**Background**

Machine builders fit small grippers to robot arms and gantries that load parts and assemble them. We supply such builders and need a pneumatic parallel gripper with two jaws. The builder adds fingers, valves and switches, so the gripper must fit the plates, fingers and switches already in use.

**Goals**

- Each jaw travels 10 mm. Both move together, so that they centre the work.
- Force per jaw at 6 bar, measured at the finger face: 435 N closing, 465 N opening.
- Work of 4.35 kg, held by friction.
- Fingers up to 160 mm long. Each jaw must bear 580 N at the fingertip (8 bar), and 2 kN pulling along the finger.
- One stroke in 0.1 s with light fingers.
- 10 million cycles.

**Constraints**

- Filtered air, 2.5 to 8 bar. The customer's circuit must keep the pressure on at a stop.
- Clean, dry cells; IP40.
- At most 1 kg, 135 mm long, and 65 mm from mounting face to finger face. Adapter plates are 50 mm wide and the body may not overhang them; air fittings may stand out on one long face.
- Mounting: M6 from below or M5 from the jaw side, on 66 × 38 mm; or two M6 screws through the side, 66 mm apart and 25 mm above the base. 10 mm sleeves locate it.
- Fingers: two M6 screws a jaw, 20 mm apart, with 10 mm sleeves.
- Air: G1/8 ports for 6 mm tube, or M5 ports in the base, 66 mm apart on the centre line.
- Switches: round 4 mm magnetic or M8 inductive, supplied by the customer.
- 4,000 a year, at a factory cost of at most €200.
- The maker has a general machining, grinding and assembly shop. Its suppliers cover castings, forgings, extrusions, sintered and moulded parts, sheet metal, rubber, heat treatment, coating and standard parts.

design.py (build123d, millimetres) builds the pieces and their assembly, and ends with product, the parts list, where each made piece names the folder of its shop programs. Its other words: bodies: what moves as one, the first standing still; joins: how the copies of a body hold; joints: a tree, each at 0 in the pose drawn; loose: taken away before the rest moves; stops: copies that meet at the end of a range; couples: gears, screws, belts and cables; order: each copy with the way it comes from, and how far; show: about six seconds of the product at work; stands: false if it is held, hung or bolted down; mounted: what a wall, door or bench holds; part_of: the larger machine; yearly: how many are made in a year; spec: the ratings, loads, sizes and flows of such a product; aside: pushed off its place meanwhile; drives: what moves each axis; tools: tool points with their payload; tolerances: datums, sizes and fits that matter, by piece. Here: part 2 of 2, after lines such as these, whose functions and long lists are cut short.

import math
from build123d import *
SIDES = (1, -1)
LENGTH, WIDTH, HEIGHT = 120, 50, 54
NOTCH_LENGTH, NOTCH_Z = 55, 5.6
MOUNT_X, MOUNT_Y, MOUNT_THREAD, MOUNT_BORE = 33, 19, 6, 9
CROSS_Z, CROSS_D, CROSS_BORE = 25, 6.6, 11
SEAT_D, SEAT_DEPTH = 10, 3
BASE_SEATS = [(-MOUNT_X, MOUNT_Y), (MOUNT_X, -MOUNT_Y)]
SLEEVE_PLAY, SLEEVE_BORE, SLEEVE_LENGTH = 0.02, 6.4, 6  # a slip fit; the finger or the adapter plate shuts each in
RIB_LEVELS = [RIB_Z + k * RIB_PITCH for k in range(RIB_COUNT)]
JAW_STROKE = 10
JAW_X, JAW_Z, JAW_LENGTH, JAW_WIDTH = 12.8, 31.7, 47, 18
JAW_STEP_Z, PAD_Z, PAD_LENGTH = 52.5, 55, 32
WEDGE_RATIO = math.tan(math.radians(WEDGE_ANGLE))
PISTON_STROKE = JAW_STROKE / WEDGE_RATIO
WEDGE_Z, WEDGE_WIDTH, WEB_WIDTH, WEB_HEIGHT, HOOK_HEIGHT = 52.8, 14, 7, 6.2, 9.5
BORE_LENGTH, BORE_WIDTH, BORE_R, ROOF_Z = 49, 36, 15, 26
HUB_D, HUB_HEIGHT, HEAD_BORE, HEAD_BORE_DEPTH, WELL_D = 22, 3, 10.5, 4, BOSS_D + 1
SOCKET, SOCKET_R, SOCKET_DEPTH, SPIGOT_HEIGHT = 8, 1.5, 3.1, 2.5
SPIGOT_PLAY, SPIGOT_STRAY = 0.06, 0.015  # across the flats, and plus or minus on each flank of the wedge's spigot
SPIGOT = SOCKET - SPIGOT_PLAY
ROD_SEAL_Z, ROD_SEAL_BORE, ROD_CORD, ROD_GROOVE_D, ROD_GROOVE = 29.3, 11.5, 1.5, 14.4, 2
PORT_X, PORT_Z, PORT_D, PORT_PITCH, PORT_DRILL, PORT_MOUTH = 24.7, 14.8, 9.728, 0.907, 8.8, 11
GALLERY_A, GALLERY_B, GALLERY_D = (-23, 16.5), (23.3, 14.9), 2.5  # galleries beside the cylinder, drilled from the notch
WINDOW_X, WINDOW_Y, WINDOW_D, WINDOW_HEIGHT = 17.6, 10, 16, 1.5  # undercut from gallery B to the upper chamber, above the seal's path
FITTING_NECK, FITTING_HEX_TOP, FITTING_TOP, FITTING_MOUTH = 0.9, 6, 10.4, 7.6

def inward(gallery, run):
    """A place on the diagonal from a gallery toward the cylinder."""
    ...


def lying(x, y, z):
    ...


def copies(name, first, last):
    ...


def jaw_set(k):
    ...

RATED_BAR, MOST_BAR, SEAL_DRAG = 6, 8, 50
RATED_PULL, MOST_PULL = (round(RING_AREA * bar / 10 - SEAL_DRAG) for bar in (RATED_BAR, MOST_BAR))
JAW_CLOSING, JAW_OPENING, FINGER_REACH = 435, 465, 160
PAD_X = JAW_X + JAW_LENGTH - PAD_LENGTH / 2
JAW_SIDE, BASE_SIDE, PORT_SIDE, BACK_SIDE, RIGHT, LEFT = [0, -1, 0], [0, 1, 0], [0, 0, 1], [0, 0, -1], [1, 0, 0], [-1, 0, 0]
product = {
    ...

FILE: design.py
    "bodies": {
        "housing": ["Housing-1"],
        "piston": ["Piston-1", "Piston seal-1", "Piston rod-1", "Piston screw-1", "Screw seal-1", "Wedge hook-1", *copies("Magnet", 1, 4)],
        "right jaw": [*jaw_set(1), *copies("Centring sleeve", 1, 2), *copies("Finger screw", 1, 2)],
        "left jaw": [*jaw_set(2), *copies("Centring sleeve", 3, 4), *copies("Finger screw", 3, 4)],
        "front sleeve": ["Centring sleeve-5"],
        "rear sleeve": ["Centring sleeve-6"],
    },
    "joins": [
        *[[name, "Piston-1", "glue"] for name in copies("Magnet", 1, 4)],
        ["Label-1", "Housing-1", "glue"],
        ["Piston screw-1", "Wedge hook-1", "glue"],  # medium threadlocker, which a key undoes
        *[[name, "Housing-1", "glue"] for name in copies("Direct port plug", 1, 2) + copies("Purge plug", 1, 2)],  # anaerobic thread sealant, which a key undoes
    ],
    "joints": [
        {"name": "piston", "type": "slide", "on": "housing", "moves": "piston", "at": lying(0, 0, ROD_SEAL_Z), "axis": BASE_SIDE, "range": [0, PISTON_STROKE]},
        {"name": "right jaw", "type": "slide", "on": "housing", "moves": "right jaw", "at": lying(JAW_X + JAW_LENGTH / 2, 0, RIB_LEVELS[1]), "axis": LEFT, "range": [0, JAW_STROKE]},
        {"name": "left jaw", "type": "slide", "on": "housing", "moves": "left jaw", "at": lying(-JAW_X - JAW_LENGTH / 2, 0, RIB_LEVELS[1]), "axis": RIGHT, "range": [0, JAW_STROKE]},
        # The base sleeves only stick in their seats until the adapter plate shuts them in.
        *[{"name": name, "type": "slide", "on": "housing", "moves": name, "at": lying(x, y, 0), "axis": BASE_SIDE, "range": [0, SLEEVE_LENGTH], "loose": True}
          for name, (x, y) in zip(("front sleeve", "rear sleeve"), BASE_SEATS)],
    ],
    "couples": [
        {"follows": "right jaw", "drive": "piston", "ratio": WEDGE_RATIO, "between": ["Base jaw-1", "Wedge hook-1"]},
        {"follows": "left jaw", "drive": "piston", "ratio": WEDGE_RATIO, "between": ["Base jaw-2", "Wedge hook-1"]},
    ],
    "stops": [
        {"joint": "piston", "at": 0, "between": ["Piston-1", "Housing-1"]},
        {"joint": "piston", "at": PISTON_STROKE, "between": ["Piston-1", "Base cover-1"]},
    ],
    # Supply: air at 2.5 to 8 bar from the cell's 5/2 valve; port A opens, port B closes. The gripper has no electric part; hoses and switches are the cell's.
    "drives": [{"joint": "piston", "by": ["Housing-1", "Piston-1"], "rated": RATED_PULL, "peak": MOST_PULL, "speed": 210, "brake": False}],
    "tools": [{"on": "Base jaw-1", "at": lying(PAD_X, 0, PAD_Z), "payload_kg": 4.35}],  # the work hangs between the user's fingers, on both jaws
    # Guide, keyways, hooks, rod, cylinder wall and moving seals are greased with PTFE grease as they go in.
    "order": [
        {"put": ["Housing-1"]},
        {"put": ["Rod seal-1"], "from": JAW_SIDE, "travel": 30},  # folded through the rod guide into its groove
        *[step for k, way in ((1, RIGHT), (2, LEFT)) for step in (
            {"group": f"jaw {k}", "steps": [
                {"put": [f"Base jaw-{k}"]},
                {"put": [f"Cam spindle-{k}"], "from": way, "travel": 32},
                {"put": [f"Cam screw-{k}"], "from": BASE_SIDE, "travel": 8},
                {"put": [f"Switch cam-{k}"], "from": way, "travel": 22}]},  # the spindle draws it in
            {"put": [f"@jaw {k}"], "from": way, "travel": 52})],
        # The jaws stand out of the guide until the hooks are at their slots; the hooks draw them in as the wedge goes down.
        {"put": ["Wedge hook-1"], "from": JAW_SIDE, "travel": 15, "aside": {name: [end * JAW_STROKE, 0, 0] for k, end in enumerate(SIDES, 1) for name in jaw_set(k)}},
        {"put": ["Wedge cover-1"], "from": JAW_SIDE, "travel": 10},
        {"put": copies("Wedge cover screw", 1, 4), "from": JAW_SIDE, "travel": 15},
        {"put": ["Piston rod-1"], "from": BASE_SIDE, "travel": 50},  # its seal holds it on the wedge's spigot
        {"group": "piston", "steps": [
            {"put": ["Piston-1"]},
            {"put": copies("Magnet", 1, 4), "from": JAW_SIDE, "travel": 8},
            {"put": ["Piston seal-1"], "from": JAW_SIDE, "travel": 8},  # stretched over the rim
            {"put": ["Piston screw-1"], "from": BASE_SIDE, "travel": 40},
            {"put": ["Screw seal-1"], "from": JAW_SIDE, "travel": 32}]},
        {"put": ["@piston"], "from": BASE_SIDE, "travel": 55},  # the screw is turned into the wedge over the last part of the way
        # With the jaws pushed shut, a pin plate between the walls of the notch holds the piston by its two holes, and the screw is tightened to 8 N m.
        {"group": "base cover", "steps": [{"put": ["Base cover-1"]}, {"put": ["Gasket-1"], "from": JAW_SIDE, "travel": 6}]},
        {"put": ["@base cover"], "from": BASE_SIDE, "travel": 12},
        {"put": copies("Base cover screw", 1, 4), "from": BASE_SIDE, "travel": 18},
        {"put": copies("Direct port plug", 1, 2), "from": BASE_SIDE, "travel": 10},
        {"put": ["Purge plug-1"], "from": PORT_SIDE, "travel": 10},
        {"put": ["Purge plug-2"], "from": BACK_SIDE, "travel": 10},
        *[step for k, way in ((1, RIGHT), (2, LEFT)) for step in (
            {"put": [f"Sensor bracket-{k}"], "from": way, "travel": 25},
            {"put": [f"Bracket screw-{k}", f"Clamp screw-{k}"], "from": way, "travel": 30})],
        {"put": ["Sensor stop-1"], "from": BASE_SIDE, "travel": 38},
        {"put": ["Stop screw-1"], "from": PORT_SIDE, "travel": 8},
        {"put": ["Label-1"], "from": PORT_SIDE, "travel": 5},
        {"put": copies("Centring sleeve", 5, 6), "from": BASE_SIDE, "travel": 8},
        *[{"put": [f"Fitting-{k}", f"Release collar-{k}"], "from": PORT_SIDE, "travel": 20} for k in (1, 2)],
        {"put": copies("Centring sleeve", 1, 4), "from": JAW_SIDE, "travel": 8},
        {"put": copies("Finger screw", 1, 4), "from": JAW_SIDE, "travel": 18},
    ],
    "show": [
        {"move": {"piston": PISTON_STROKE}, "seconds": 1.5},
        {"move": {"piston": 0}, "seconds": 1.5},
        {"move": {"piston": PISTON_STROKE}, "seconds": 0.7},
        {"move": {"piston": 0}, "seconds": 0.7},
        {"move": {"piston": PISTON_STROKE}, "seconds": 0.7},
        {"move": {"piston": 0}, "seconds": 0.7},
    ],
    "tolerances": {
        # The sleeve seats are finished with the boring head and masked against the coat.
        "Housing": {"features": [{"at": at, "d": SEAT_D, "size": "H7"} for at in (
            *[[x, y, SEAT_DEPTH / 2] for x, y in BASE_SEATS], *[[end * MOUNT_X, (SEAT_DEPTH - WIDTH) / 2, CROSS_Z] for end in SIDES])]},
        # The spigot's four flanks are finished in one pass and masked against the carbon.
        "Wedge hook": {"features": [{"at": [x, y, -WEB_HEIGHT - SPIGOT_HEIGHT / 2], "place": SPIGOT_STRAY}
                                    for side in SIDES for x, y in ((side * SPIGOT / 2, 0), (0, side * SPIGOT / 2))]},
    },
    "stands": False,
    "mounted": ["Housing-1"],
    "part_of": "robot arm or gantry",
    "spec": {
        "grams": 900,
        "size": [LENGTH, None, None],
        "ip": 40,
        "mates": [["Housing-1", "G1/8"], ["Housing-1", "M6"], ["Base jaw-1", "M6"], ["Base jaw-2", "M6"]],
        "work": [{"drive": "piston", "by": "fluid", "out": jaw, "travel": JAW_STROKE, "newtons": JAW_CLOSING, "rated": RATED_PULL} for jaw in ("right jaw", "left jaw")],
        "loads": [{"in": "Housing-1", "bar": MOST_BAR}, *[{"joint": jaw, "newtons": JAW_OPENING * MOST_BAR / RATED_BAR} for jaw in ("right jaw", "left jaw")],
                  {"on": "Base jaw-1", "newtons": JAW_CLOSING * MOST_BAR / RATED_BAR, "way": RIGHT, "at": lying(PAD_X, 0, PAD_Z + FINGER_REACH)},
                  {"on": "Base jaw-1", "newtons": 2000, "way": JAW_SIDE, "at": lying(PAD_X, 0, PAD_Z)}],
        # Each passage ends in its own chamber; the piston seal parts the two.
        "flows": [
            {"of": "air", "bar": RATED_BAR, "in": lying(-PORT_X, WIDTH / 2 + FITTING_TOP, PORT_Z), "out": lying(-HUB_D, 0, NOTCH_Z + 0.5), "bore": 2},
            {"of": "air", "bar": RATED_BAR, "in": lying(PORT_X, WIDTH / 2 + FITTING_TOP, PORT_Z), "out": lying(*inward(GALLERY_B, 1), ROOF_Z - WINDOW_HEIGHT / 2), "bore": 2},
        ],
    },
}
